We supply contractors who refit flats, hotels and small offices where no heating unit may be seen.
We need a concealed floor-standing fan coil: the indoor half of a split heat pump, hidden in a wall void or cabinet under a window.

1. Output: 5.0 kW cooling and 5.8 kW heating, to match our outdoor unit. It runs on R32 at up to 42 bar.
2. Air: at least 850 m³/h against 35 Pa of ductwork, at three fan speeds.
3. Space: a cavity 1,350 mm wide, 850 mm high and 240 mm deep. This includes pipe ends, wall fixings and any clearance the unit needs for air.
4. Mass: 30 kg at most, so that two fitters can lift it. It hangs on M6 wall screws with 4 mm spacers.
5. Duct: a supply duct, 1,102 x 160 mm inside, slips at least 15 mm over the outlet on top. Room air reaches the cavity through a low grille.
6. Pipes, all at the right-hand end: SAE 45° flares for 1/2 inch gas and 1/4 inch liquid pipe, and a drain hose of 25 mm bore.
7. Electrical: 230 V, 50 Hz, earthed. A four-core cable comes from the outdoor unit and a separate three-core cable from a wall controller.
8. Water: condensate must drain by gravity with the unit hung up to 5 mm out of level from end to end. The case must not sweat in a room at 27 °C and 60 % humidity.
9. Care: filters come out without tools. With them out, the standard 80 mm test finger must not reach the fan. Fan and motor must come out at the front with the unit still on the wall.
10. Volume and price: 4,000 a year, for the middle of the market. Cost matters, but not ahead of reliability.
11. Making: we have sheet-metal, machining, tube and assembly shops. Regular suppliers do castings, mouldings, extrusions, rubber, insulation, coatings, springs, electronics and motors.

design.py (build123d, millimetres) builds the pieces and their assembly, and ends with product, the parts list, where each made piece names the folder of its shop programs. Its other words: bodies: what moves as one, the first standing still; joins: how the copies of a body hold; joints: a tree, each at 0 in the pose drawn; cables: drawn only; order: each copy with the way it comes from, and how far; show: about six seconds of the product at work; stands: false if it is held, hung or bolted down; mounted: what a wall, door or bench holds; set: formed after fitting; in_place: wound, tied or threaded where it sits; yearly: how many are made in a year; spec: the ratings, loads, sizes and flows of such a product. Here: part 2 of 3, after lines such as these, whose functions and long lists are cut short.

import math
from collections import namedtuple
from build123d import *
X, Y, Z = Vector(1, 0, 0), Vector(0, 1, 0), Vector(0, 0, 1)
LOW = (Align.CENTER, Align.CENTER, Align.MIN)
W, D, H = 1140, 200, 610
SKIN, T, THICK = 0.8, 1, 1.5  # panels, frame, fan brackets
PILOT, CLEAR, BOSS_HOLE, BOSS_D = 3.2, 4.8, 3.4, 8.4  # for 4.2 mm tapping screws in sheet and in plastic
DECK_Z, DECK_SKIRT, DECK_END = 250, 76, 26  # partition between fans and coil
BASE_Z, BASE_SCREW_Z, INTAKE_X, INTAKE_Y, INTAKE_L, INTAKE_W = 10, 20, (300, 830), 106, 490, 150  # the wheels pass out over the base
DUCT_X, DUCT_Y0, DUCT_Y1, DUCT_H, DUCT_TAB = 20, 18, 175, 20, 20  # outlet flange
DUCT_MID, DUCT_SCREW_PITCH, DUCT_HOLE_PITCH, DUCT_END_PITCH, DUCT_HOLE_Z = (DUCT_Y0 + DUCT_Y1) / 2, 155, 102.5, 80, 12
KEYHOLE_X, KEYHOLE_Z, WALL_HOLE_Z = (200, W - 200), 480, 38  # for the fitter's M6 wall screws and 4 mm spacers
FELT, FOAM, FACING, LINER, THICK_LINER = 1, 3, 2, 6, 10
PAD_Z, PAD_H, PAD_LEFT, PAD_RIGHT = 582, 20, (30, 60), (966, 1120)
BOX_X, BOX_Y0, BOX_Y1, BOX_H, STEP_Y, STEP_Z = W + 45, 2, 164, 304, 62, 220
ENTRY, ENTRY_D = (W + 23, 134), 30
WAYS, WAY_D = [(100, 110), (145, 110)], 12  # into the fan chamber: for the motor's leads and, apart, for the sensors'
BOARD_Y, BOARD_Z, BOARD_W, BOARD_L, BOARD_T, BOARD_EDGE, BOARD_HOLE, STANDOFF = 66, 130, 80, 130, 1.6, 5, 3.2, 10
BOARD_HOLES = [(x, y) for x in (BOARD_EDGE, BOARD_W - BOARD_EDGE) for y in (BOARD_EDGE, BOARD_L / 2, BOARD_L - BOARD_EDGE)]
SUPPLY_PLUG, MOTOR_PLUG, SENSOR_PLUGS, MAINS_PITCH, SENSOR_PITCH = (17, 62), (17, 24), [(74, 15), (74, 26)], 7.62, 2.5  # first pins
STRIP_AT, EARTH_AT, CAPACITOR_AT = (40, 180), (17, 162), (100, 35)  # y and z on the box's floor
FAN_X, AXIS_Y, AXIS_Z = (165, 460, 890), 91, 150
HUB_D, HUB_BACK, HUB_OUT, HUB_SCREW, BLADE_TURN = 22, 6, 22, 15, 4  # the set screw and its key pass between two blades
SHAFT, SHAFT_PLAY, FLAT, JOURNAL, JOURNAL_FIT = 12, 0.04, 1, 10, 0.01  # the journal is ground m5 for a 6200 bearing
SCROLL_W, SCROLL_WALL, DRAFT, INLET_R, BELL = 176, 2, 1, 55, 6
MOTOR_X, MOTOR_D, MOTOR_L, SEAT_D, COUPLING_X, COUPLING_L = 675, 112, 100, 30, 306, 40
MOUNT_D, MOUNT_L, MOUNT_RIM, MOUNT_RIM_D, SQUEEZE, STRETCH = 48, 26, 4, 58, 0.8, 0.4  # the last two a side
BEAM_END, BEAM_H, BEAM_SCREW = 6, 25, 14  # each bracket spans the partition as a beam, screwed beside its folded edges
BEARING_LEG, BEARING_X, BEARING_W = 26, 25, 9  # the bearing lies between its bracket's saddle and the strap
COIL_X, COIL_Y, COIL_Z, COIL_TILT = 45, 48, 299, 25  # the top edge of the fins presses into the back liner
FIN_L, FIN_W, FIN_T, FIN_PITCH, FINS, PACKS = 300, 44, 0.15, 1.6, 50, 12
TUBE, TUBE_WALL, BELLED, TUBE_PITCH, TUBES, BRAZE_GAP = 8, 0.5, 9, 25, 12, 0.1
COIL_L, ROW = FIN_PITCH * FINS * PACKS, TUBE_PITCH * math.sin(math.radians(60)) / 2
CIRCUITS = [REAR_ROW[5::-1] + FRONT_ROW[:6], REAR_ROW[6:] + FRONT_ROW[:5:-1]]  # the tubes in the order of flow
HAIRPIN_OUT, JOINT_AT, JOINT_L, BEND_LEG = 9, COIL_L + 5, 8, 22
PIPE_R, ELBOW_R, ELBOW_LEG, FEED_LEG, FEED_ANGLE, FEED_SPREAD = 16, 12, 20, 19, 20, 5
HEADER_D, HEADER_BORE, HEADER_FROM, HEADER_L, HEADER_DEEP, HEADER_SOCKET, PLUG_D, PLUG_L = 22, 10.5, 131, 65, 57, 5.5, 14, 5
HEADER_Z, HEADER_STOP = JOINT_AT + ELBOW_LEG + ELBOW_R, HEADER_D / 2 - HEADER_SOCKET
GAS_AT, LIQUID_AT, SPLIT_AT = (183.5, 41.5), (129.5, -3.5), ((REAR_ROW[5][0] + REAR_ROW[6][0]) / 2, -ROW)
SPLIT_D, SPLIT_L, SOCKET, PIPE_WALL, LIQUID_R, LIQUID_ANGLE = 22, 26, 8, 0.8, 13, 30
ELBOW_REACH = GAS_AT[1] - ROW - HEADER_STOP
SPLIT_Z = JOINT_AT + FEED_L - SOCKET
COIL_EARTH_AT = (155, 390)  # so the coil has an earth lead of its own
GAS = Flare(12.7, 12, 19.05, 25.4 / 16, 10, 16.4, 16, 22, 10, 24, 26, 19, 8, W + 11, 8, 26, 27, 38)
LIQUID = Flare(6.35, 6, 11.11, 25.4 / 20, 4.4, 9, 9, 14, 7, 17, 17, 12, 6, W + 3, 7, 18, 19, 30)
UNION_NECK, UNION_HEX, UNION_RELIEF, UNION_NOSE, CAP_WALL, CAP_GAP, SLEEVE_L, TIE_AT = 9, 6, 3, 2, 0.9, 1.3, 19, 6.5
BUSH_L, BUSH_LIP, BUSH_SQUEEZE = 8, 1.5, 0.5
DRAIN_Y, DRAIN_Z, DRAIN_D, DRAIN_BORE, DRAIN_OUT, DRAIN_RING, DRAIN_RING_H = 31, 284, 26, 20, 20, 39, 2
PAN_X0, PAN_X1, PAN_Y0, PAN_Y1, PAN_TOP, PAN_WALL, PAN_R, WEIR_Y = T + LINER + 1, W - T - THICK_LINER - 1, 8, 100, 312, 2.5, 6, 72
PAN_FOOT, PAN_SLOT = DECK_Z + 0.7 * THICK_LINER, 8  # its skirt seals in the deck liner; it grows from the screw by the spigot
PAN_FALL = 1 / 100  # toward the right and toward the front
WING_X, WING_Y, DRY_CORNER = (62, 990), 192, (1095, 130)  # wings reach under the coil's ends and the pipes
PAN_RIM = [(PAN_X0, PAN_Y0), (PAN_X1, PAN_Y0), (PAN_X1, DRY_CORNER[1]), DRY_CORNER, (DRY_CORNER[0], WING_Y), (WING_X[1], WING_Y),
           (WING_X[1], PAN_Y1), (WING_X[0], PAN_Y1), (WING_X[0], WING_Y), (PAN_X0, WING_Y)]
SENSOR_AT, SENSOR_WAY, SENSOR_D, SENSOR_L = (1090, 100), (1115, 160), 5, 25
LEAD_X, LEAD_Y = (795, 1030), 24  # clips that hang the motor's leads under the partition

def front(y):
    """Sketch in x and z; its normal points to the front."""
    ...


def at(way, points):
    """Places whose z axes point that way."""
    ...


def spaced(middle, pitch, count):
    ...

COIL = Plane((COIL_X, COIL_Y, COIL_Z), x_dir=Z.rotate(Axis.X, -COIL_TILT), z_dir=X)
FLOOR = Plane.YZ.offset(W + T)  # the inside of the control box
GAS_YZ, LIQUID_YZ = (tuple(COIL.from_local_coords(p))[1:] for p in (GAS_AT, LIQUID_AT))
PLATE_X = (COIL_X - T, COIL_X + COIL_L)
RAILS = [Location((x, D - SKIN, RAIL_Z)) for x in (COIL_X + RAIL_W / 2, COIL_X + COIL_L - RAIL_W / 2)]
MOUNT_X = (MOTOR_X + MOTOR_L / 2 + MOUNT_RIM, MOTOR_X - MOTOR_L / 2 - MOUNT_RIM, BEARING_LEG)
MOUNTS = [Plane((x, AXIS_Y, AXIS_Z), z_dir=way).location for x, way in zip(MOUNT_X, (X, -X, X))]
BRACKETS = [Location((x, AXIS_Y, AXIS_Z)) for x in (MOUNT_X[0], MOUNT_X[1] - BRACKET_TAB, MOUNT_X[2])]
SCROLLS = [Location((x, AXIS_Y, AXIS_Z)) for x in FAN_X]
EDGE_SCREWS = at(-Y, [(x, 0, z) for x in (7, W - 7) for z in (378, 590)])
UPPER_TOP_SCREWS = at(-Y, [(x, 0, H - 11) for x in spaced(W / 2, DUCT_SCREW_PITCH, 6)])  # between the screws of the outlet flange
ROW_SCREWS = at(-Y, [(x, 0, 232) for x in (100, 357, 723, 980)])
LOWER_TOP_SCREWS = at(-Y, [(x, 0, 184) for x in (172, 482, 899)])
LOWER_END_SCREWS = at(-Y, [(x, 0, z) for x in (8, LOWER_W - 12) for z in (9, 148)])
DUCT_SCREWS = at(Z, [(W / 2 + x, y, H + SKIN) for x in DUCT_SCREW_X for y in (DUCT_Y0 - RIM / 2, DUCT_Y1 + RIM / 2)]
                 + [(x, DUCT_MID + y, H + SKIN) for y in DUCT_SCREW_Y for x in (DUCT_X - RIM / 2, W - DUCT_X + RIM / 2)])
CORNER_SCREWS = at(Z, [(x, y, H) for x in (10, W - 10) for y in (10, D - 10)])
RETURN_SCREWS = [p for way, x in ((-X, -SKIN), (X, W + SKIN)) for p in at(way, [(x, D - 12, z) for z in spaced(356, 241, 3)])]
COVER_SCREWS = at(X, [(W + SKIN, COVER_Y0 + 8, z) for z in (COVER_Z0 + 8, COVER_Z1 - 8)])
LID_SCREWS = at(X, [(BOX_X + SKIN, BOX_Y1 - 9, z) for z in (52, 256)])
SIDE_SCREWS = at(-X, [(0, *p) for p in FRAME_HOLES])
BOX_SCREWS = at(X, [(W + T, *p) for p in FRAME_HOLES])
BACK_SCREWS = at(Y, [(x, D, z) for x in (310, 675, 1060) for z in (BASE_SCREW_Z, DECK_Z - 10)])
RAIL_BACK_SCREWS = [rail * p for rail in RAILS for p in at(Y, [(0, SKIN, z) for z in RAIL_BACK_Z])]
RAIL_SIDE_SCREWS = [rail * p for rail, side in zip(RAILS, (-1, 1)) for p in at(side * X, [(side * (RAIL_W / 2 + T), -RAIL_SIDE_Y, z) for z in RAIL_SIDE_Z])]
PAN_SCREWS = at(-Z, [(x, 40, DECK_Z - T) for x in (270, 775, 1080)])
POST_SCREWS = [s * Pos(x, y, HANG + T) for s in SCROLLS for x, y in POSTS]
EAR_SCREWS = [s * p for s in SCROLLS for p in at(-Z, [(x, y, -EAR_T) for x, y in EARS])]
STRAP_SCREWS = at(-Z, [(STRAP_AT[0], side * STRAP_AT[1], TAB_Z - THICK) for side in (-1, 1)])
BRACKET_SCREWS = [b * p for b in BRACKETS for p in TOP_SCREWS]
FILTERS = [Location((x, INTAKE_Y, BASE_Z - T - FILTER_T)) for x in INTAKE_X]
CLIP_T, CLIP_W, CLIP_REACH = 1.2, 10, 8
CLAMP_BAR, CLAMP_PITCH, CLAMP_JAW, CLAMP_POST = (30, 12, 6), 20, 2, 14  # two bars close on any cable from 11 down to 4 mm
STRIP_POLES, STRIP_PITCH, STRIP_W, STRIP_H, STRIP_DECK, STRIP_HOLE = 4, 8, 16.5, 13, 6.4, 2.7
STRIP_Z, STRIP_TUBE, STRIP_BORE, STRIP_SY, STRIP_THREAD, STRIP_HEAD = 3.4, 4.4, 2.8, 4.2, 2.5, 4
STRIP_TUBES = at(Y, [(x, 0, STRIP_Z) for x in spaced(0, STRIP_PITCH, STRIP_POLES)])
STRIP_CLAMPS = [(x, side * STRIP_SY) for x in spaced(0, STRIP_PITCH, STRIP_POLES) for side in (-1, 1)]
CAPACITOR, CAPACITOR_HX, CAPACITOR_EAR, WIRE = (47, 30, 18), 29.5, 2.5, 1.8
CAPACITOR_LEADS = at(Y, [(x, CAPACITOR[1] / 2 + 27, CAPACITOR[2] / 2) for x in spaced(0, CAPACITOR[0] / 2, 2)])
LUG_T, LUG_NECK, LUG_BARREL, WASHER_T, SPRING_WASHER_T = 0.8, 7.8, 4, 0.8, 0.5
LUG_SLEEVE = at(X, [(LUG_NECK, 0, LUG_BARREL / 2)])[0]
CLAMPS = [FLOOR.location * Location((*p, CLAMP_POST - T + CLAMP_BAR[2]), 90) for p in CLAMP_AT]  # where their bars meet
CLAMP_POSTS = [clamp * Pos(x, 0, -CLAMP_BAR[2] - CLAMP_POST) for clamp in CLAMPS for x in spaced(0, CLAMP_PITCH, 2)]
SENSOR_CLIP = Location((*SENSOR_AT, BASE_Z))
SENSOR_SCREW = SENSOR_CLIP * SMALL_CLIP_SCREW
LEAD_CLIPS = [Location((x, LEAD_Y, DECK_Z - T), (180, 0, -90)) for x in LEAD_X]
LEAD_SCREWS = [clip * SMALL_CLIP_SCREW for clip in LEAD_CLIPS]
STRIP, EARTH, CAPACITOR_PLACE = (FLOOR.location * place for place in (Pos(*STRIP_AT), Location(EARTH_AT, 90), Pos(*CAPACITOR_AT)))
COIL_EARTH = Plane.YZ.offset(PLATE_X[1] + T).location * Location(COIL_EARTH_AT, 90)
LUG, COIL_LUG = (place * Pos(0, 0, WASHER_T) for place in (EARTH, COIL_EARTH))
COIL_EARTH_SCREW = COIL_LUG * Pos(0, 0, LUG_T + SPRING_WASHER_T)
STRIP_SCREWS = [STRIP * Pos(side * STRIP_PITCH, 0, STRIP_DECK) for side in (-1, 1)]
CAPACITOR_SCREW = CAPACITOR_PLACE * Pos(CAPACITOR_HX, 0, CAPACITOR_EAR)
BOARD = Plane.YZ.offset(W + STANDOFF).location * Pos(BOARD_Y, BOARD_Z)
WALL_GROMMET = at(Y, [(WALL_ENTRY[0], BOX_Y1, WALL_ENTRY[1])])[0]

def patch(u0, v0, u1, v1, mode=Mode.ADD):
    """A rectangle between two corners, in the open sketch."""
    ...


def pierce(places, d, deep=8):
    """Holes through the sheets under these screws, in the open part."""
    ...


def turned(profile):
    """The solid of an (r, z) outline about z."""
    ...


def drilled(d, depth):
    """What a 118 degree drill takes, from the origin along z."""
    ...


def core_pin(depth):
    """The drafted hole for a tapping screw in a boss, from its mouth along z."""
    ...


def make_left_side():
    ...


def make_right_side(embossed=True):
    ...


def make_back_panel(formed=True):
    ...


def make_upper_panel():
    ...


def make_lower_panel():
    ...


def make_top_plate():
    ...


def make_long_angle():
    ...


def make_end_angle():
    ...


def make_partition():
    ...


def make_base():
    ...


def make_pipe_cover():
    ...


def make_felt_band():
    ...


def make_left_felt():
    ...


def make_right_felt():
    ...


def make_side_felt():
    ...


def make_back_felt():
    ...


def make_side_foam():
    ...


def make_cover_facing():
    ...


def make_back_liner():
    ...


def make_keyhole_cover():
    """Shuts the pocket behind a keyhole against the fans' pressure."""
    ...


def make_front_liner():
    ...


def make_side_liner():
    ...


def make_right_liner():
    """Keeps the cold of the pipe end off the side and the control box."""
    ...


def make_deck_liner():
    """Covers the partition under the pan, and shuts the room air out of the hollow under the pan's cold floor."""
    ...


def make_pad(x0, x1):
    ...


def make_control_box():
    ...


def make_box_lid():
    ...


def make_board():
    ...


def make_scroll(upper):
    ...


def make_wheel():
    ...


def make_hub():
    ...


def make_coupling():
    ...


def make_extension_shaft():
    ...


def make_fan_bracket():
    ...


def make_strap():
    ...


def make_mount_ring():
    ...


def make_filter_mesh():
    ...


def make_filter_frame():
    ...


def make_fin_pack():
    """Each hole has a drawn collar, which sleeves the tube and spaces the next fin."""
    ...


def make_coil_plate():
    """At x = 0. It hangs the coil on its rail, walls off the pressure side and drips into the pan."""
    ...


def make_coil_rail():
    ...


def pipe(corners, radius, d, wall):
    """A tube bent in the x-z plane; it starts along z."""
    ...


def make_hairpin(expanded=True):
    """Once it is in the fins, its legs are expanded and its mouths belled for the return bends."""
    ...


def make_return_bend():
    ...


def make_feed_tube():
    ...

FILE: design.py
def make_elbow():
    return pipe([(0, 0), (0, ELBOW_LEG + ELBOW_R), (ELBOW_REACH, ELBOW_LEG + ELBOW_R)], ELBOW_R, TUBE, TUBE_WALL)


LIQUID_OFFSET = Vector(LIQUID_AT) - Vector(SPLIT_AT)

LIQUID_L = LIQUID.start + SOCKET - COIL_X - (SPLIT_Z + SPLIT_L - SOCKET)
GAS_L = GAS.start + SOCKET - COIL_X - (HEADER_Z + HEADER_STOP)


def make_liquid_pipe():
    side = LIQUID_OFFSET.length
    return pipe([(0, 0), (0, FEED_LEG), (side, FEED_LEG + side / math.tan(math.radians(LIQUID_ANGLE))), (side, LIQUID_L)], LIQUID_R, LIQUID.stub, PIPE_WALL)


def ring(outer, bore, length):
    with BuildPart() as part:
        Cylinder(outer / 2, length, align=LOW)
        Hole(bore / 2)
    return part.part


def make_gas_pipe():
    return ring(GAS.stub, GAS.stub - 2 * PIPE_WALL, GAS_L)


BRANCHES = [(c[-1][0] - HEADER_FROM, -X, TUBE) for c in CIRCUITS] + [(GAS_AT[0] - HEADER_FROM, Y, GAS.stub)]
HEADER_HOLES = [(way * HEADER_D / 2 + Z * z, -way, d, depth) for z, way, tube in BRANCHES  # mouth, way, drill and depth
                for d, depth in ((tube + BRAZE_GAP, HEADER_SOCKET), (tube - 2, HEADER_D / 2 - 2))]


def make_header():
    """Each pipe bottoms in a socket."""
    with BuildPart() as part:
        Cylinder(HEADER_D / 2, HEADER_L, align=LOW)
        chamfer(part.edges().filter_by(GeomType.CIRCLE), 0.5)
        add(drilled(HEADER_BORE, HEADER_DEEP), mode=Mode.SUBTRACT)
        for mouth, way, d, depth in HEADER_HOLES:
            with Locations(*at(way, [mouth])):
                add(drilled(d, depth), mode=Mode.SUBTRACT)
    return part.part


PLUG_R = (HEADER_BORE - BRAZE_GAP) / 2
PLUG_PROFILE = [(PLUG_R - 0.5, PLUG_L), (PLUG_R, PLUG_L - 0.5), (PLUG_R, 0), (PLUG_D / 2, 0), (PLUG_D / 2, -2)]


def make_header_plug():
    return turned([(0, PLUG_L), *PLUG_PROFILE, (0, -2)])


SPLIT_PROFILE = [(5, SPLIT_L), (5, SPLIT_L - 4), (SPLIT_D / 2, SPLIT_L - 10), (SPLIT_D / 2, 0)]
SPLIT_INLET, SPLIT_OUTLET = [(LIQUID.stub + BRAZE_GAP, SOCKET), (5, 15.5)], [(TUBE + BRAZE_GAP, SOCKET), (7, 14)]  # drill and depth


def make_distributor():
    with BuildPart() as part:
        add(turned([(0, SPLIT_L), *SPLIT_PROFILE, (0, 0)]))
        for places, holes in ((at(-Z, [(0, 0, SPLIT_L)]), SPLIT_INLET), ([Pos(-FEED_SPREAD), Pos(FEED_SPREAD)], SPLIT_OUTLET)):
            with Locations(*places):
                for d, depth in holes:
                    add(drilled(d, depth), mode=Mode.SUBTRACT)
    return part.part


# ---------------------------------------------------------------- pipe fittings

def thread_end(f):
    return UNION_NECK + UNION_HEX + UNION_RELIEF + f.thread_l


def union_profile(f):
    """The outside of a union, from its socket to the tip of its cone."""
    corner, flat, nose, back, end = f.af / math.sqrt(3), f.af / 2 - 0.5, f.nose / 2, UNION_NECK + UNION_HEX, thread_end(f)
    bevel, tip = (corner - flat) * math.tan(math.radians(30)), f.bore / 2 + 0.5
    return [(f.neck / 2 - 0.3, 0), (f.neck / 2, 0.3), (f.neck / 2, UNION_NECK), (flat, UNION_NECK), (corner, UNION_NECK + bevel),
            (corner, back - bevel), (flat, back), (nose, back), (nose, back + UNION_RELIEF), (f.thread / 2, back + UNION_RELIEF),
            (f.thread / 2, end - f.thread / 2 + nose), (nose, end), (nose, end + UNION_NOSE), (tip, end + UNION_NOSE + nose - tip)]


def make_union(f):
    profile = union_profile(f)
    with BuildPart() as part:
        with BuildSketch():
            RegularPolygon(f.af / 2, 6, major_radius=False)
        extrude(amount=profile[-1][1])
        add(turned([(0, 0), *profile, (0, profile[-1][1])]), mode=Mode.INTERSECT)
        add(drilled(f.stub + BRAZE_GAP, SOCKET), mode=Mode.SUBTRACT)
        Hole(f.bore / 2)
    return part.part


def make_flare_nut(f):
    corner, flat, bore, seat = f.nut_af / math.sqrt(3), f.nut_af / 2 - 0.3, f.pipe / 2 + 0.1, f.engaged + UNION_NOSE + CAP_GAP
    with BuildPart() as part:
        with BuildSketch():
            RegularPolygon(f.nut_af / 2, 6, major_radius=False)
        extrude(amount=f.nut_l)
        add(turned([(f.thread / 2, 0), (flat, 0), (corner, 1), (corner, f.nut_hex - 1), (flat, f.nut_hex), (bore + 2.5, f.nut_l), (bore, f.nut_l),
                    (bore, seat + f.nose / 2 - bore), (f.nose / 2, seat), (f.thread / 2, seat)]), mode=Mode.INTERSECT)
    return part.part


def cap_body(f, inset):
    """A shipping cap from the foot of the union's cone: solid, or with inset its hollow."""
    nose, r = f.nose / 2, f.pipe / 2 - inset
    foot, top = 0 if inset else CAP_GAP, f.nut_l - f.engaged - UNION_NOSE + f.cap_l - inset
    with BuildPart() as part:
        add(turned([(0, 0), *([] if inset else [(nose, 0)]), (nose, foot), (r, foot + nose - r), (r - 0.3, top), (0, top)]))
        fillet(part.edges().sort_by(Axis.Z)[-1], 0.75 * f.pipe / 2 - inset)
    return part.part


def make_cap(f):
    with BuildPart() as part:
        add(cap_body(f, 0))
        add(cap_body(f, CAP_WALL), mode=Mode.SUBTRACT)
    return part.part


def make_bush(f):
    """Slit rubber, squeezed between the pipe and the cover's hole: it steadies the pipe and keeps the cold air in."""
    bore, neck = f.stub / 2 - BUSH_SQUEEZE, f.hole / 2 + BUSH_SQUEEZE
    with BuildPart() as part:
        add(turned([(bore, -BUSH_L), (bore + 2, -BUSH_L), (neck + BUSH_LIP, -2), (neck + BUSH_LIP, 0), (neck, 0), (neck, SKIN), (bore, SKIN)]))
        with Locations((-neck, 0)):
            Box(2 * neck, 1, 2 * BUSH_L, mode=Mode.SUBTRACT)  # the squeeze shuts the slit
    return part.part


def sleeve_room(f):
    """The pipe and the union as they lie in a sleeve."""
    neck, hexagon = (f.start - W - SKIN + z - 0.2 for z in (0, UNION_NECK))
    outline = [(0, 0), (f.stub / 2, 0), (f.stub / 2, neck), (f.neck / 2, neck)]
    if hexagon < SLEEVE_L - 1:
        outline += [(f.neck / 2, hexagon), (f.af / math.sqrt(3), hexagon)]
    return turned([*outline, (outline[-1][0], SLEEVE_L), (0, SLEEVE_L)])

def make_sleeve(f):
    """Foam, slit along its underside; the tie pinches its neck."""
    neck, r = f.sleeve_neck / 2, f.sleeve_d / 2
    with BuildPart() as part:
        add(turned([(0, 0), (neck, 0), (neck, TIE_AT + 3), (r, SLEEVE_L - 4), (r, SLEEVE_L), (0, SLEEVE_L)]))
        fillet(part.edges().filter_by(GeomType.CIRCLE).group_by(Axis.Z)[-1], 1.5)
        add(sleeve_room(f), mode=Mode.SUBTRACT)
        with Locations((-r / 2, 0)):
            Box(r + 1, 2, SLEEVE_L, align=LOW, mode=Mode.SUBTRACT)
    return part.part


# ---------------------------------------------------------------- drain pan

def pan_block(inset, z, rise):
    """A drafted block that narrows away from z, inset from the pan's rim."""
    with BuildPart() as part:
        with BuildSketch(Plane.XY.offset(z)) as rim:
            Polygon(*PAN_RIM, align=None)
            fillet(rim.vertices(), PAN_R)
            if inset:
                offset(amount=-inset)
        extrude(amount=abs(rise), dir=Z * math.copysign(1, rise), taper=DRAFT)
    return part.part

def pan_floor(drop):
    """The plane of the pan's floor, which falls toward the spigot."""
    return Plane((PAN_X1, DRAIN_Y, DRAIN_Z - DRAIN_BORE / 2 - drop), z_dir=(PAN_FALL, -PAN_FALL, 1))


def pan_basin():
    return split(pan_block(PAN_WALL, PAN_TOP, PAN_FOOT - PAN_TOP), pan_floor(0), Keep.TOP, mode=Mode.PRIVATE)


def spigot_bore():
    return Plane.YZ.location * Pos(DRAIN_Y, DRAIN_Z, PAN_X1 - 2 * PAN_WALL) * Cone(
        DRAIN_BORE / 2 - 0.4, DRAIN_BORE / 2, W + DRAIN_OUT - PAN_X1 + 2 * PAN_WALL, align=LOW, mode=Mode.PRIVATE)


def make_drain_pan():
    basin, bore = pan_basin(), spigot_bore()
    under = split(pan_block(PAN_WALL + 0.2, PAN_FOOT, PAN_TOP - PAN_FOOT), pan_floor(PAN_WALL), Keep.BOTTOM)
    drip = COIL.from_local_coords((0, -FIN_W / 2))
    weir_top = drip.Z + (WEIR_Y - 1 - drip.Y) / math.tan(math.radians(COIL_TILT))
    with BuildPart() as part:
        add(pan_block(0, PAN_TOP, PAN_FOOT - PAN_TOP))
        with Locations(*at(X, [(PAN_X1 - PAN_WALL, DRAIN_Y, DRAIN_Z)])):
            Cone(DRAIN_D / 2, DRAIN_D / 2 - 0.3, W + DRAIN_OUT - PAN_X1 + PAN_WALL, align=LOW)
        add([basin, under, bore], mode=Mode.SUBTRACT)
        with BuildSketch(Plane.XY.offset(weir_top)):  # keeps air from passing under the fins, which drip in front of it, where a brush reaches
            patch(COIL_X + 1, WEIR_Y - 0.7, COIL_X + COIL_L - 1, WEIR_Y + 0.7)
        weir = extrude(amount=DRAIN_Z - DRAIN_BORE / 2 - weir_top, taper=-DRAFT, mode=Mode.PRIVATE)
        add(weir & basin)
        for screw in PAN_SCREWS:  # bosses under the floor
            with Locations(screw.position + Z * T):
                boss = Cone(BOSS_D / 2, BOSS_D / 2 + 0.5, DRAIN_Z - DECK_Z, align=LOW, mode=Mode.PRIVATE)
                hole = add(core_pin(DRAIN_Z - DECK_Z), mode=Mode.PRIVATE)
            add(split(boss - hole, pan_floor(PAN_WALL), Keep.BOTTOM, mode=Mode.PRIVATE))
    return part.part


# ---------------------------------------------------------------- bought parts

def make_motor():
    with BuildPart() as part:
        Cylinder(MOTOR_D / 2, MOTOR_L)
        fillet(part.edges().filter_by(GeomType.CIRCLE), 8)
        Cylinder(SEAT_D / 2, MOTOR_L + 2 * MOUNT_L)
        Hole(SHAFT / 2 + 0.02)
    return part.part


def make_motor_shaft():
    ends = (COUPLING_X + 1 - MOTOR_X, FAN_X[-1] + HUB_OUT - MOTOR_X)
    with BuildPart() as part:
        with Locations((0, 0, ends[0])):
            Cylinder((SHAFT - SHAFT_PLAY) / 2, ends[1] - ends[0], align=LOW)
        with BuildSketch(Plane.XZ):
            for end in ends:
                patch(SHAFT / 2 - FLAT, math.copysign(MOTOR_L, end), SHAFT, end)
        extrude(amount=SHAFT, both=True, mode=Mode.SUBTRACT)
    return part.part


def make_screw(d, length, head, high, tapping=True):
    point = [(0.1 * d, -length), (d / 2, 0.8 * d - length)] if tapping else [(0.4 * d, -length), (d / 2, 0.1 * d - length)]
    with BuildPart() as part:
        add(turned([(0, -length), *point, (d / 2, 0), (head / 2, 0), (head / 2, high), (0, high)]))
        fillet(part.edges().sort_by(Axis.Z)[-1], 0.45 * high)
        with BuildSketch(Plane.XY.offset(high)):
            Rectangle(0.55 * head, 0.12 * head)
            Rectangle(0.12 * head, 0.55 * head)
        extrude(amount=-0.55 * high, mode=Mode.SUBTRACT)
    return part.part


def make_set_screw():
    with BuildPart() as part:
        add(turned([(0, -6), (1.9, -6), (2.5, -5.4), (2.5, 0), (0, 0)]))
        with BuildSketch():
            RegularPolygon(1.25, 6, major_radius=False)
        extrude(amount=-2.3, mode=Mode.SUBTRACT)
    return part.part


def make_nut():
    with BuildPart() as part:
        with BuildSketch():
            RegularPolygon(3.5, 6, major_radius=False)
            Circle(2, mode=Mode.SUBTRACT)
        extrude(amount=3.2)
    return part.part


def make_grommet(hole, bore, outer, panel, lip, blind=False):
    with BuildPart() as part:
        with Locations((0, 0, lip / 2), (0, 0, -panel - lip / 2)):
            Cylinder(outer / 2, lip)
        fillet(part.edges().filter_by(GeomType.CIRCLE), 0.4 * lip)
        with Locations((0, 0, -panel)):
            Cylinder(hole / 2, panel, align=LOW)
        Hole(bore / 2)
        fillet([e for e in part.edges().filter_by(GeomType.CIRCLE) if abs(e.radius - bore / 2) < 0.01 and abs(e.center().Z + panel / 2) > lip], 0.2 * lip)
        if blind:
            Cylinder(bore / 2, 0.8, align=LOW)
    return part.part


def make_p_clip(d):
    r = d / 2 + CLIP_T
    with BuildPart() as part:
        with BuildSketch(Plane.XZ):
            patch(0, 0, d / 2 + CLIP_REACH + 5, 2 * CLIP_T)
            with Locations((0, r)):
                Circle(r)
                Circle(d / 2, mode=Mode.SUBTRACT)
        extrude(amount=CLIP_W / 2, both=True)
        pierce([Pos(d / 2 + CLIP_REACH)], 4.4)
    return part.part


def make_clamp_bar():
    length, width, thick = CLAMP_BAR
    with BuildPart() as part:
        with BuildSketch():
            RectangleRounded(length, width, 3)
        extrude(amount=thick)
        with BuildSketch(Plane.XZ):
            Trapezoid(12, CLAMP_JAW, 30, align=(Align.CENTER, Align.MIN))
        extrude(amount=width, both=True, mode=Mode.SUBTRACT)
        with GridLocations(CLAMP_PITCH, 0, 2, 1):
            Hole(2.2)
    return part.part


def make_cable_tie(bundle):
    with BuildPart() as part:
        Cylinder(bundle / 2 + 1.3, 4.8)
        with Locations((bundle / 2 + 2.8, 0)):
            Box(5.6, 8, 7.9)
        Hole(bundle / 2)
    return part.part


def make_sensor_clip():
    with BuildPart() as part:
        with BuildSketch():
            for grow, mode in ((0.4, Mode.ADD), (0, Mode.SUBTRACT)):
                Circle(TUBE / 2 + grow, mode=mode)
                with Locations(((TUBE + SENSOR_D) / 2, 0)):
                    Circle(SENSOR_D / 2 + grow, mode=mode)
                patch(0, -1.5 - grow, (TUBE + SENSOR_D) / 2, 1.5 + grow, mode)
            patch(-TUBE, -3.3, 0, 3.3, Mode.SUBTRACT)
        extrude(amount=6, both=True)
    return part.part


def make_capacitor():
    length, high, thick = CAPACITOR
    with BuildPart() as part:
        Box(*CAPACITOR, align=LOW)
        fillet(part.edges().filter_by(Axis.Y), 1)
        with Locations((0, high / 2, thick / 2)):
            Box(length - 3, 3, thick - 3, mode=Mode.SUBTRACT)  # the resin lies below the rim
        with BuildSketch():
            with Locations((length / 2 + 4.5, 0)):
                RectangleRounded(13, 12, 4)
        extrude(amount=CAPACITOR_EAR)
        pierce([Pos(CAPACITOR_HX)], 4.3)
        with Locations(*CAPACITOR_LEADS):
            Cylinder(WIRE / 2, 30, align=(Align.CENTER, Align.CENTER, Align.MAX))
            Cylinder(0.5, 8, align=LOW)
    return part.part


def make_strip_housing():
    with BuildPart() as part:
        Box(STRIP_POLES * STRIP_PITCH - 3, STRIP_HOLE + 2.4, 2.5, align=LOW)
        with GridLocations(STRIP_PITCH, 0, STRIP_POLES, 1):
            Box(STRIP_PITCH - 1, STRIP_W, STRIP_DECK, align=LOW)
        with Locations(*STRIP_CLAMPS):
            Cylinder(STRIP_HEAD / 2 + 1.05, STRIP_H, align=LOW)
            with Locations((0, 0, STRIP_Z)):
                Cylinder(STRIP_THREAD / 2 + 0.5, STRIP_H, align=LOW, mode=Mode.SUBTRACT)
            with Locations((0, 0, STRIP_Z + STRIP_TUBE / 2)):
                Cylinder(STRIP_HEAD / 2 + 0.25, STRIP_H, align=LOW, mode=Mode.SUBTRACT)
        pierce(STRIP_TUBES, STRIP_TUBE + 0.06, STRIP_W)
        with GridLocations(STRIP_PITCH, 0, STRIP_POLES - 1, 1):
            Hole(STRIP_HOLE / 2)
    return part.part


def make_strip_tubes():
    with BuildPart() as part:
        with Locations(*STRIP_TUBES):
            Cylinder(STRIP_TUBE / 2, STRIP_W - 4)
        pierce(STRIP_TUBES, STRIP_BORE, STRIP_W)
        with Locations(*[(x, y, STRIP_Z) for x, y in STRIP_CLAMPS]):
            Cylinder(STRIP_THREAD / 2 + 0.03, STRIP_H, align=LOW, mode=Mode.SUBTRACT)
    return part.part


def make_strip_clamps():
    tip, top, r = STRIP_Z + STRIP_BORE / 2, STRIP_H - 1.5, STRIP_THREAD / 2
    with BuildPart() as part:
        with Locations(*STRIP_CLAMPS):
            add(turned([(0, tip), (r, tip), (r, top - 1.4 * r), (STRIP_HEAD / 2, top - 1.4 * r), (STRIP_HEAD / 2, top), (0, top)]))
            with Locations((0, 0, top)):
                Box(STRIP_HEAD + 1, 0.8, 1.8, mode=Mode.SUBTRACT)
    return part.part


def make_ring_terminal():
    with BuildPart() as part:
        with BuildSketch():
            Circle(4.25)
            patch(0, -1.7, LUG_NECK - 0.2, 1.7)
            Circle(2.15, mode=Mode.SUBTRACT)
        extrude(amount=LUG_T)
        with Locations(LUG_SLEEVE * Pos(0, 0, -LUG_T)):
            add(ring(LUG_BARREL, LUG_BARREL - 2 * LUG_T, 4.8))
    return part.part


def make_ring_sleeve():
    with BuildPart() as part:
        with Locations(LUG_SLEEVE):
            add(ring(4.9, LUG_BARREL + 0.06, 10.5))
        fillet(part.edges().filter_by(GeomType.CIRCLE).group_by(Axis.X)[-1].sort_by(SortBy.RADIUS)[-1], 0.2)
    return part.part


def on_shaft(x):
    return at(X, [(x, AXIS_Y, AXIS_Z)])[0]


def spanning(a, b, z):
    """The place of a U between two tubes of the coil."""
    return COIL.location * Location(((a[0] + b[0]) / 2, (a[1] + b[1]) / 2, z), math.degrees(math.atan2(b[1] - a[1], b[0] - a[0])))


HAIRPINS = [spanning(c[i], c[i + 1], 0) for c in CIRCUITS for i in range(0, TUBES, 2)]
BENDS = [spanning(c[i], c[i + 1], JOINT_AT) for c in CIRCUITS for i in range(1, TUBES - 1, 2)]
COIL_SENSOR = BENDS[7] * Location((TUBE_PITCH / 2, 0, (JOINT_L + BEND_LEG) / 2), 90)  # halfway along the upper circuit
COIL_PROBE = COIL_SENSOR * Pos((TUBE + SENSOR_D) / 2, 0, SENSOR_L / 2 - 6)
HEADER = COIL.location * Plane((HEADER_FROM, GAS_AT[1], HEADER_Z), x_dir=Y, z_dir=X).location
SPLIT = COIL.location * Pos(*SPLIT_AT, SPLIT_Z)
GAS_AXIS, LIQUID_AXIS = at(X, [(0, *GAS_YZ), (0, *LIQUID_YZ)])
SET_SCREWS = [x + HUB_SCREW for x in FAN_X] + spaced(COUPLING_X, COUPLING_L / 2, 2)
SHEET_SCREWS = {  # by the step at which they are driven
    "brackets": BRACKET_SCREWS, "straps": [b * p for b in BRACKETS for p in STRAP_SCREWS], "leads": LEAD_SCREWS, "sensor": [SENSOR_SCREW],
    "sides": SIDE_SCREWS, "box": BOX_SCREWS, "back": RETURN_SCREWS + BACK_SCREWS, "cover": COVER_SCREWS,
    "wiring": [CAPACITOR_SCREW], "earth": [COIL_EARTH_SCREW], "lid": LID_SCREWS, "top": CORNER_SCREWS, "duct": DUCT_SCREWS,
    "upper": EDGE_SCREWS + UPPER_TOP_SCREWS + ROW_SCREWS, "lower": LOWER_TOP_SCREWS + LOWER_END_SCREWS}
BOSS_SCREWS = {"posts": POST_SCREWS, "pan": PAN_SCREWS, "ears": EAR_SCREWS, "plates": RAIL_SIDE_SCREWS, "rails": RAIL_BACK_SCREWS}

if __name__ == "__main__":
    long_angle, end_angle, coil_plate, fin_pack, hairpin = make_long_angle(), make_end_angle(), make_coil_plate(), make_fin_pack(), make_hairpin()
    return_bend, feed_tube, elbow, rail, keyhole_cover = make_return_bend(), make_feed_tube(), make_elbow(), make_coil_rail(), make_keyhole_cover()
    clamp_bar, clamp_post, clamp_screw = make_clamp_bar(), ring(7.1, 4, CLAMP_POST), make_screw(4, 25, 8, 3.1, tapping=False)
    scroll_top, scroll_bottom, wheel, hub = make_scroll(True), make_scroll(False), make_wheel(), make_hub()
    bracket, strap, mount, frame, mesh = make_fan_bracket(), make_strap(), make_mount_ring(), make_filter_frame(), make_filter_mesh()
    sheet_screw, boss_screw, strip_screw = make_screw(4.2, 9.5, 8, 3.4), make_screw(4.2, 13, 8, 3.4), make_screw(2.2, 9.5, 4.2, 1.8)
    board_screw, set_screw, standoff = make_screw(3, 6, 5.6, 2.4, tapping=False), make_set_screw(), ring(4.2, 3, STANDOFF)
    thermistor, small_clip, grommet = Part() + Cylinder(SENSOR_D / 2, SENSOR_L), make_p_clip(SENSOR_D), make_grommet(WAY_D, 8, 16, 2 * T, 2)
    terminal, terminal_sleeve, washer, spring_washer = make_ring_terminal(), make_ring_sleeve(), ring(9, 4.3, WASHER_T), ring(9, 4.3, SPRING_WASHER_T)
    assembly = Compound(children=[
        Location() * make_left_side(),  # Left side-1
        Location() * make_right_side(),  # Right side-1
        Location() * make_back_panel(),  # Back panel-1
        Location() * make_upper_panel(),  # Upper panel-1
        Location() * make_lower_panel(),  # Lower panel-1
        Location() * make_top_plate(),  # Top plate-1
        Location() * make_partition(),  # Partition-1
        Location() * make_base(),  # Base-1
        *[Location((W / 2, y, H), turn) * long_angle for y, turn in ((DUCT_Y0, 0), (DUCT_Y1, 180))],  # Long angle
        *[Location((x, DUCT_MID, H), turn) * end_angle for x, turn in ((DUCT_X, -90), (W - DUCT_X, 90))],  # End angle
        Location() * make_pipe_cover(),  # Pipe cover-1
        Location() * make_felt_band(),  # Felt band-1
        Location() * make_left_felt(),  # Left felt-1
        Location() * make_right_felt(),  # Right felt-1
        Location() * make_side_felt(),  # Side felt-1
        Location() * make_back_felt(),  # Back felt-1
        Location() * make_side_foam(),  # Side foam-1
        Location() * make_cover_facing(),  # Cover facing-1
        Location() * make_back_liner(),  # Back liner-1
        Location() * make_front_liner(),  # Front liner-1
        Location() * make_side_liner(),  # Side liner-1
        Location() * make_right_liner(),  # Right liner-1
        Location() * make_deck_liner(),  # Deck liner-1
        *[Pos(x, D - SKIN - LINER, KEYHOLE_Z + 8) * keyhole_cover for x in KEYHOLE_X],  # Keyhole cover
        Location() * make_pad(*PAD_LEFT),  # Left pad-1
        Location() * make_pad(*PAD_RIGHT),  # Right pad-1

        Location() * make_drain_pan(),  # Drain pan-1
        *[Pos(x) * coil_plate for x in PLATE_X],  # Coil plate
        *[place * rail for place in RAILS],  # Coil rail
        *[COIL.location * Pos(0, 0, i * FINS * FIN_PITCH) * fin_pack for i in range(PACKS)],  # Fin pack
        *[place * hairpin for place in HAIRPINS],  # Hairpin
        *[place * return_bend for place in BENDS],  # Return bend
        *[COIL.location * Location((*SPLIT_AT, JOINT_AT), turn) * Pos(FEED_SPREAD) * feed_tube for turn in (180, 0)],  # Feed tube
        SPLIT * make_distributor(),  # Distributor-1
        SPLIT * Location((0, 0, SPLIT_L - SOCKET), math.degrees(math.atan2(LIQUID_OFFSET.Y, LIQUID_OFFSET.X))) * make_liquid_pipe(),  # Liquid pipe-1
        *[COIL.location * Location((*c[-1], JOINT_AT), 90) * elbow for c in CIRCUITS],  # Elbow
        HEADER * make_header(),  # Header-1
        HEADER * make_header_plug(),  # Header plug-1

        GAS_AXIS * Pos(0, 0, GAS.start + SOCKET - GAS_L) * make_gas_pipe(),  # Gas pipe-1
        GAS_AXIS * Pos(0, 0, GAS.start) * make_union(GAS),  # Gas union-1
        GAS_AXIS * Pos(0, 0, GAS.start + thread_end(GAS) + UNION_NOSE) * make_cap(GAS),  # Gas cap-1
        GAS_AXIS * Pos(0, 0, GAS.start + thread_end(GAS) - GAS.engaged) * make_flare_nut(GAS),  # Gas nut-1
        GAS_AXIS * Pos(0, 0, W) * make_bush(GAS),  # Gas bush-1
        GAS_AXIS * Pos(0, 0, W + SKIN) * make_sleeve(GAS),  # Gas sleeve-1
        GAS_AXIS * Location((0, 0, W + SKIN + TIE_AT), 55) * make_cable_tie(GAS.sleeve_neck),  # Gas tie-1
        LIQUID_AXIS * Pos(0, 0, LIQUID.start) * make_union(LIQUID),  # Liquid union-1
        LIQUID_AXIS * Pos(0, 0, LIQUID.start + thread_end(LIQUID) + UNION_NOSE) * make_cap(LIQUID),  # Liquid cap-1
        LIQUID_AXIS * Pos(0, 0, LIQUID.start + thread_end(LIQUID) - LIQUID.engaged) * make_flare_nut(LIQUID),  # Liquid nut-1
        LIQUID_AXIS * Pos(0, 0, W) * make_bush(LIQUID),  # Liquid bush-1
        LIQUID_AXIS * Pos(0, 0, W + SKIN) * make_sleeve(LIQUID),  # Liquid sleeve-1
        LIQUID_AXIS * Location((0, 0, W + SKIN + TIE_AT), 55) * make_cable_tie(LIQUID.sleeve_neck),  # Liquid tie-1
        *[place * scroll_top for place in SCROLLS],  # Scroll top
        *[place * scroll_bottom for place in SCROLLS],  # Scroll bottom
        *[on_shaft(x) * wheel for x in FAN_X],  # Fan wheel
        *[on_shaft(x) * hub for x in FAN_X],  # Hub
        on_shaft(COUPLING_X) * make_coupling(),  # Coupling-1
        on_shaft(BEARING_X) * make_extension_shaft(),  # Extension shaft-1
        *[Pos(x, AXIS_Y, AXIS_Z + SHAFT / 2 - FLAT + 6) * set_screw for x in SET_SCREWS],  # Set screw
        on_shaft(MOTOR_X) * make_motor(),  # Motor-1
        on_shaft(MOTOR_X) * make_motor_shaft(),  # Motor shaft-1
        on_shaft(BEARING_X) * ring(16.4, JOURNAL, BEARING_W),  # Bearing inner ring-1
        on_shaft(BEARING_X) * ring(SEAT_D, 16.5, BEARING_W),  # Bearing outer ring-1
        *[place * bracket for place in BRACKETS],  # Fan bracket
        *[place * strap for place in BRACKETS],  # Strap
        *[place * mount for place in MOUNTS],  # Mount ring
        *[place * frame for place in FILTERS],  # Filter frame
        *[place * mesh for place in FILTERS],  # Filter mesh
        Location() * make_control_box(),  # Control box-1
        Location() * make_box_lid(),  # Box lid-1
        BOARD * make_board(),  # Board-1
        *[BOARD * Pos(x, y, -STANDOFF) * standoff for x, y in BOARD_HOLES],  # Standoff
        *[BOARD * Pos(x, y, BOARD_T) * board_screw for x, y in BOARD_HOLES],  # Board screw
        STRIP * make_strip_housing(),  # Terminal strip-1
        STRIP * make_strip_tubes(),  # Terminal strip tubes-1
        STRIP * make_strip_clamps(),  # Terminal strip screws-1
        *[place * strip_screw for place in STRIP_SCREWS],  # Strip screw
        CAPACITOR_PLACE * make_capacitor(),  # Capacitor-1
        EARTH * Pos(0, 0, -T) * Cylinder(2, 10, align=LOW),  # Earth stud-1
        *[place * washer for place in (EARTH, COIL_EARTH)],  # Earth washer
        *[place * terminal for place in (LUG, COIL_LUG)],  # Earth terminal
        *[place * terminal_sleeve for place in (LUG, COIL_LUG)],  # Earth terminal sleeve
        *[place * Pos(0, 0, LUG_T) * spring_washer for place in (LUG, COIL_LUG)],  # Spring washer
        LUG * Pos(0, 0, LUG_T + SPRING_WASHER_T) * make_nut(),  # Earth nut-1
        *[place * clamp_post for place in CLAMP_POSTS],  # Clamp post
        *[place * Rot(turn, 0, 0) * clamp_bar for turn in (180, 0) for place in CLAMPS],  # Cable clip
        *[place * Pos(0, 0, CLAMP_POST + 2 * CLAMP_BAR[2]) * clamp_screw for place in CLAMP_POSTS],  # Clamp screw
        front(BOX_Y0).location * Pos(*ENTRY) * make_grommet(ENTRY_D, 19, 37, T, 2.2, blind=True),  # Entry grommet-1
        *[FLOOR.location * Pos(*way) * grommet for way in WAYS],  # Side grommet
        Pos(*SENSOR_WAY, DECK_Z) * make_grommet(WAY_D, 8, 16, T, 2),  # Partition grommet-1
        WALL_GROMMET * make_grommet(WAY_D, 8, 16, T, 2),  # Controller grommet-1
        *[place * small_clip for place in (SENSOR_CLIP, *LEAD_CLIPS)],  # Small clip
        SENSOR_CLIP * Location((0, 0, SENSOR_D / 2 + CLIP_T), (90, 0, 0)) * thermistor,  # Thermistor-1
        COIL_PROBE * thermistor,  # Thermistor-2
        COIL_SENSOR * make_sensor_clip(),  # Coil sensor clip-1
        *[place * sheet_screw for places in SHEET_SCREWS.values() for place in places],  # Sheet screw
        *[place * boss_screw for places in BOSS_SCREWS.values() for place in places],  # Boss screw
    ])


def copies(name, count):
    return [f"{name}-{i + 1}" for i in range(count)]


def drive(step):
    """The steps of the order that drive one set of screws, each way apart."""
    name, sets = ("Boss screw", BOSS_SCREWS) if step in BOSS_SCREWS else ("Sheet screw", SHEET_SCREWS)
    ways = {}
    for n, (key, place) in enumerate(((key, place) for key, places in sets.items() for place in places), 1):
        if key == step:
            ways.setdefault(tuple(round(c) for c in place.z_axis.direction), []).append(f"{name}-{n}")
    return [put(names, way, 14) for way, names in ways.items()]


def put(names, way=None, travel=0):
    return {"put": [names] if isinstance(names, str) else names, **({"from": list(way), "travel": travel} if way else {})}


def made(material, finish, *names):
    return {name: {"folder": name.lower().replace(" ", "_"), "material": material, "finish": finish} for name in names}


def bought(what, finish, material, grams, **more):
    return {"bought": what, "finish": finish, "material": material, "grams": grams, **more}


def thread(d, pitch, start, end, male=False):
    return {"male": male, "d": d, "pitch": pitch, "from": start, "to": end}


def flare_nut(f, what, grams):
    return bought(what, "brass", "brass", grams, threads=[thread(f.thread, f.pitch, [0, 0, 0], [0, 0, f.engaged + 1])])


def clamp_threads(length, male):
    tip = STRIP_Z + STRIP_BORE / 2
    return [thread(STRIP_THREAD, 0.45, [x, y, tip], [x, y, tip + length], male) for x, y in STRIP_CLAMPS]


def wire(colour, *through, d=WIRE):
    return {"d": d, "finish": f"{colour} plastic", "through": [["case", list(point), list(way)] for point, way in through]}


def into_plug(first, pitch, pin, high=12):
    """The end of a wire, which comes from below over the board and turns down into a plug."""
    pad = (BOARD * Pos(first[0], first[1] + pin * pitch, BOARD_T)).position
    return [(pad + Vector(25, 0, -8), Z), (pad + X * high, -X)]


def bundled(i, *points):
    """The place of one of up to seven wires in a bundle that runs along x."""
    offset = Vector(0, 0, 1.5 if i else 0).rotate(Axis.X, 60 * i)
    return [(Vector(point) + offset, X) for point in points]


def through_side(way, i):
    return bundled(i, (W - 12, *way), (W + 8, *way))


def motor_lead(i, colour, *end):
    """From the motor through the clips under the partition into the box."""
    start = Vector(MOTOR_X + 2 * i, AXIS_Y, AXIS_Z) + (Z - Y).normalized() * (MOTOR_D / 2)
    run = bundled(i, (MOUNT_X[0], LEAD_Y, DECK_Z - 2 * BEAM_H), *[(x, LEAD_Y, DECK_Z - T - CLIP_T - SENSOR_D / 2) for x in LEAD_X])
    return wire(colour, (start, Z - Y), *run, *through_side(WAYS[0], i), *end)


def sensor_lead(sensor, pin, start, way, *between):
    """One of a thermistor's two leads."""
    side = X if way == Y else Y
    route = [(Vector(point) + side * (1.2 * pin - 0.6), heading) for point, heading in ((start, way), *between)]
    return wire("black", *route, *through_side(WAYS[1], 1 + 2 * sensor + pin), *into_plug(SENSOR_PLUGS[sensor], SENSOR_PITCH, pin, 5), d=1.2)


POLES = [((STRIP * tube).position + Z * STRIP_SY, Z) for tube in STRIP_TUBES[::-1]]  # live, neutral, signal, earth
OVER_STRIP = [((BOX_X - 15, BOARD_Y - 10, BOARD_Z + 10), Z - Y), ((BOX_X - 20, EARTH_AT[0], STRIP_AT[1] + 15), Z)]
INTO_LUG = [((LUG * LUG_SLEEVE * Pos(0, 0, out)).position, -Z) for out in (25, 0)]
DRIP_LOOP = [((DRY_CORNER[0], SENSOR_WAY[1], GAS_YZ[1] - 30), -Z), ((DRY_CORNER[0] - 25, SENSOR_WAY[1], PAN_TOP + 30), -Z),
             ((DRY_CORNER[0] + 5, SENSOR_WAY[1], PAN_TOP + 30), X + Z), ((*SENSOR_WAY, PAN_TOP), -Z), ((*SENSOR_WAY, DECK_Z), -Z)]
CABLES = [  # the fitter brings four cores from the outdoor unit to the strip, and three from the wall controller to the board
    *[wire(colour, POLES[pin], *into_plug(SUPPLY_PLUG, MAINS_PITCH, pin)) for pin, colour in enumerate(("brown", "blue", "red"))],
    wire("green", POLES[3], *INTO_LUG),
    *[motor_lead(pin, colour, *into_plug(MOTOR_PLUG, MAINS_PITCH, pin)) for pin, colour in enumerate(("white", "orange", "black", "blue"))],
    *[motor_lead(4 + i, "yellow", ((CAPACITOR_PLACE * lead * Pos(0, 0, 6)).position, -Z)) for i, lead in enumerate(CAPACITOR_LEADS)],
    motor_lead(6, "green", *OVER_STRIP, *INTO_LUG),
    wire("green", ((COIL_LUG * LUG_SLEEVE).position, Z), ((DRY_CORNER[0] - 45, COIL_EARTH_AT[0], COIL_EARTH_AT[1] + 30), X),
         *[(Vector(point) + 2 * X, way) for point, way in DRIP_LOOP[1:]], *through_side(WAYS[1], 5), *OVER_STRIP, *INTO_LUG),
    *[sensor_lead(0, pin, (SENSOR_AT[0], SENSOR_AT[1] + SENSOR_L / 2, BASE_Z + CLIP_T + SENSOR_D / 2), Y) for pin in (0, 1)],
    *[sensor_lead(1, pin, (COIL_PROBE * Pos(0, 0, SENSOR_L / 2)).position, X, *DRIP_LOOP) for pin in (0, 1)]]

GALVANISED, MOTOR = "galvanised steel DX51D", "fan coil motor 230 V, 60 W at the shaft, 1300 rpm, 3 speeds, thermal protector, double shaft 12 mm"
STRIP_NAME, LUG_NAME = "terminal strip, 4 poles, 2.5 mm2, 450 V, 24 A", "crimp ring terminal M4, blue, 1.5-2.5 mm2"
UP_SLOPE, OUTWARD, OFF_BEND = COIL.x_dir, COIL.y_dir, COIL_SENSOR.x_axis.direction
CLINCHED = [*copies("Standoff", len(BOARD_HOLES)), *copies("Clamp post", 4), "Earth stud-1"]
ROTOR = ["Motor shaft-1", "Coupling-1", "Extension shaft-1", "Bearing inner ring-1", *copies("Fan wheel", 3), *copies("Hub", 3), *copies("Set screw", 5)]
LINED = [("Back liner-1", "Back panel-1"), ("Front liner-1", "Upper panel-1"), ("Side liner-1", "Left side-1"), ("Left pad-1", "Back liner-1"),
         ("Right pad-1", "Back liner-1"), ("Felt band-1", "Upper panel-1"), ("Left felt-1", "Upper panel-1"), ("Right felt-1", "Upper panel-1"),
         ("Side felt-1", "Right side-1"), ("Side foam-1", "Right side-1"), ("Cover facing-1", "Pipe cover-1"), ("Back felt-1", "Back panel-1"),
         ("Right liner-1", "Right side-1"), ("Deck liner-1", "Partition-1"), ("Keyhole cover-1", "Back liner-1"), ("Keyhole cover-2", "Back liner-1")]
BRAZED = [
    *[(f"Return bend-{5 * c + i}", f"Hairpin-{6 * c + i + k}") for c in (0, 1) for i in range(1, 6) for k in (0, 1)],
    *[pair for c in (1, 2) for pair in ((f"Feed tube-{c}", f"Hairpin-{6 * c - 5}"), (f"Feed tube-{c}", "Distributor-1"), (f"Elbow-{c}", f"Hairpin-{6 * c}"),
                                        (f"Elbow-{c}", "Header-1"))],
    ("Header plug-1", "Header-1"), ("Liquid pipe-1", "Distributor-1"), ("Liquid union-1", "Liquid pipe-1"), ("Gas pipe-1", "Header-1"), ("Gas union-1", "Gas pipe-1")]

product = {
    "name": "Concealed floor-standing heat pump indoor unit",
    "yearly": 4000,
    "pieces": {
        **made(GALVANISED, "zinc steel", "Left side", "Right side", "Back panel", "Top plate", "Partition", "Base",
               "Long angle", "End angle", "Pipe cover", "Coil plate", "Fan bracket", "Strap", "Control box", "Box lid"),
        **made("felt", "#4b4847 felt", "Felt band", "Left felt", "Right felt", "Side felt", "Back felt"),
        **made("foam", "#4a4a4c foam", "Side foam"),
        **made("foam", "#222224 foam", "Cover facing", "Left pad", "Right pad", "Keyhole cover"),
        **made("foam", "#e4e0da foam", "Back liner", "Front liner", "Side liner", "Right liner", "Deck liner"),
        **made("foam", "#e2c39a foam", "Gas sleeve"),
        **made("foam", "#b4b4b6 foam", "Liquid sleeve"),
        **made("PP", "#eadfb8 plastic", "Drain pan"),
        **made("PP", "black plastic", "Scroll top", "Scroll bottom", "Filter frame", "Coil rail"),
        **made("PP-GF30", "light grey plastic", "Fan wheel"),
        **made("HDPE", "white plastic", "Gas cap", "Liquid cap"),
        **made("fabric", "dark grey fabric", "Filter mesh"),
        **made("rubber EPDM", "black rubber", "Mount ring", "Gas bush", "Liquid bush"),
        **made("aluminium 1050-H14", "aluminium", "Fin pack", "Upper panel", "Lower panel"),
        **made("copper", "copper", "Return bend", "Feed tube", "Elbow", "Liquid pipe", "Gas pipe"),
        "Hairpin": {"folder": "hairpin", "material": "copper", "finish": "copper", "set": True},
        **made("brass C360", "brass", "Distributor", "Header", "Header plug", "Gas union", "Liquid union"),
        **made("free-cutting steel 11SMnPb30", "zinc steel", "Hub", "Coupling", "Extension shaft"),
        **made("FR4", "green plastic", "Board"),
        "Gas nut": flare_nut(GAS, "flare nut SAE J513, 1/2 inch, 3/4-16 UNF", 55),
        "Liquid nut": flare_nut(LIQUID, "flare nut SAE J513, 1/4 inch, 7/16-20 UNF", 20),
        "Gas tie": bought("nylon tie 4.8 mm wide, closed on 27 mm", "white plastic", "pa66", 1.5, flexible=True),
        "Liquid tie": bought("nylon tie 4.8 mm wide, closed on 19 mm", "white plastic", "pa66", 1.5, flexible=True),
        "Motor": bought(MOTOR, "zinc steel", "steel shells with copper", 2900),
        "Motor shaft": bought(MOTOR, "steel", "steel", 520),
        "Bearing inner ring": {"bought": "BEARING 6200"},
        "Bearing outer ring": {"bought": "BEARING 6200"},
        "Set screw": {"bought": "ISO4026 M5x6"},
        "Sheet screw": {"bought": "TAPPING 4.2x9.5", "finish": "zinc steel"},
        "Boss screw": {"bought": "TAPPING 4.2x13", "finish": "zinc steel"},
        "Strip screw": {"bought": "TAPPING 2.2x9.5"},
        "Board screw": {"bought": "ISO7045 M3x6"},
        "Standoff": {"bought": "STANDOFF M3x10"},
        "Clamp post": {"bought": "STANDOFF M4x14"},
        "Clamp screw": {"bought": "ISO7045 M4x25"},
        "Earth stud": {"bought": "STUD M4x10"},

        "Earth nut": {"bought": "ISO4032 M4"},
        "Earth washer": {"bought": "ISO7089 M4"},
        "Spring washer": {"bought": "DIN137 M4"},
        "Earth terminal": bought(LUG_NAME, "tin", "copper, tinned", 0.74),
        "Earth terminal sleeve": bought(LUG_NAME, "blue plastic", "pvc", 0.09),
        "Terminal strip": bought(STRIP_NAME, "white plastic", "pa6", 3.5),
        "Terminal strip tubes": bought(STRIP_NAME, "brass", "brass", 3.8, threads=clamp_threads(0.6, male=False)),
        "Terminal strip screws": bought(STRIP_NAME, "zinc steel", "zinc steel", 1.5, threads=clamp_threads(5, male=True)),
        "Capacitor": bought("fan run capacitor 3 uF 450 V, 47 x 30 x 18, leads", "black plastic", "abs filled with film and resin", 34),
        "Cable clip": bought("nylon cord grip bar, two M4 holes 20 apart, for cable of 5 to 11 mm", "white plastic", "pa66", 2),
        "Small clip": bought("nylon P-clip 5 mm, 10 wide, M4, black", "black plastic", "pa6", 0.6, flexible=True),
        "Coil sensor clip": bought("spring clip for a 5 mm sensor on 8 mm pipe", "stainless steel", "stainless spring steel 301", 1.5, flexible=True),
        "Thermistor": bought("NTC thermistor 10k, probe 5 x 25, with lead", "copper", "copper", 4),
        "Entry grommet": bought("blind grommet 37 mm for a 30 mm hole in 1 mm sheet", "#a3a3a0 rubber", "rubber", 4.5, flexible=True),
        "Side grommet": bought("rubber grommet for a 12 mm hole, 12 x 8, 2 mm panel", "black rubber", "rubber", 0.95, flexible=True),
        **{name: bought("rubber grommet for a 12 mm hole, 12 x 8, 1 mm panel", "black rubber", "rubber", 0.87, flexible=True)
           for name in ("Partition grommet", "Controller grommet")},
    },
    "bodies": {"case": ["Back panel-1"], "rotor": ROTOR},

    "joins": [
        *[[a, b, "glue"] for a, b in LINED],  # self-adhesive
        *[[f"Set screw-{i}", name, "glue"] for i, name in enumerate([*copies("Hub", 3), "Coupling-1", "Coupling-1"], 1)],  # thread locker
        *[[a, b, "solder"] for a, b in BRAZED],  # brazed by torch with silver alloy, under nitrogen
        *[[a, b, "crimp"] for a in copies("Hairpin", TUBES) for b in copies("Fin pack", PACKS) + copies("Coil plate", 2)],  # expanded from within
        *[[f"Fan wheel-{i}", f"Hub-{i}", "overmould"] for i in (1, 2, 3)],
        *[[f"Filter frame-{i}", f"Filter mesh-{i}", "overmould"] for i in (1, 2)],
        *[[name, "Base-1", "snap"] for name in copies("Filter frame", 2)],  # the pip
        *[[name, "Control box-1", "press"] for name in CLINCHED],
        ["Bearing inner ring-1", "Extension shaft-1", "press"], ["Bearing outer ring-1", "Mount ring-3", "press"],
        ["Mount ring-1", "Motor-1", "press"], ["Mount ring-2", "Motor-1", "press"],
        ["Gas bush-1", "Gas pipe-1", "press"], ["Liquid bush-1", "Liquid pipe-1", "press"],
        ["Gas tie-1", "Gas sleeve-1", "tie"], ["Liquid tie-1", "Liquid sleeve-1", "tie"],
        ["Entry grommet-1", "Control box-1", "snap"], ["Controller grommet-1", "Control box-1", "snap"], ["Partition grommet-1", "Partition-1", "snap"],
        *[[name, "Right side-1", "snap"] for name in copies("Side grommet", 2)],
        ["Small clip-1", "Thermistor-1", "clamp"], ["Coil sensor clip-1", "Thermistor-2", "clamp"], ["Coil sensor clip-1", "Return bend-8", "clamp"],
    ],
    "joints": [{"name": "fan", "type": "hinge", "on": "case", "moves": "rotor", "at": [MOTOR_X, AXIS_Y, AXIS_Z], "axis": [1, 0, 0]}],
    "order": [
        {"group": "header", "steps": [
            put("Header-1"), put("Header plug-1", -UP_SLOPE, 10), put(copies("Elbow", 2), -OUTWARD, 15),
            put("Gas pipe-1", X, 15), put("Gas union-1", X, 15)]},
        {"group": "distributor", "steps": [put("Distributor-1"), put(copies("Feed tube", 2), -X, 15), put("Liquid pipe-1", X, 15), put("Liquid union-1", X, 15)]},
        {"group": "coil", "steps": [
            put("Coil plate-1"), *[put(name, X, 25) for name in copies("Fin pack", PACKS)], put("Coil plate-2", X, 10),
            put(copies("Hairpin", TUBES), -X, COIL_L + 20), put(copies("Return bend", len(BENDS)), X, 15), put("@distributor", X, 15), put("@header", X, 15),
            put("Thermistor-2", OFF_BEND, 8), put("Coil sensor clip-1", OFF_BEND, 15), put(copies("Coil rail", 2), Y, 30), *drive("plates"),
            put("Earth washer-2", X, 15), put(["Earth terminal-2", "Earth terminal sleeve-2"], X, 15), put("Spring washer-2", X, 15), *drive("earth")]},
        *[{"group": f"wheel {i}", "steps": [put(f"Hub-{i}"), put(f"Fan wheel-{i}", -X, 100)]} for i in (1, 2, 3)],
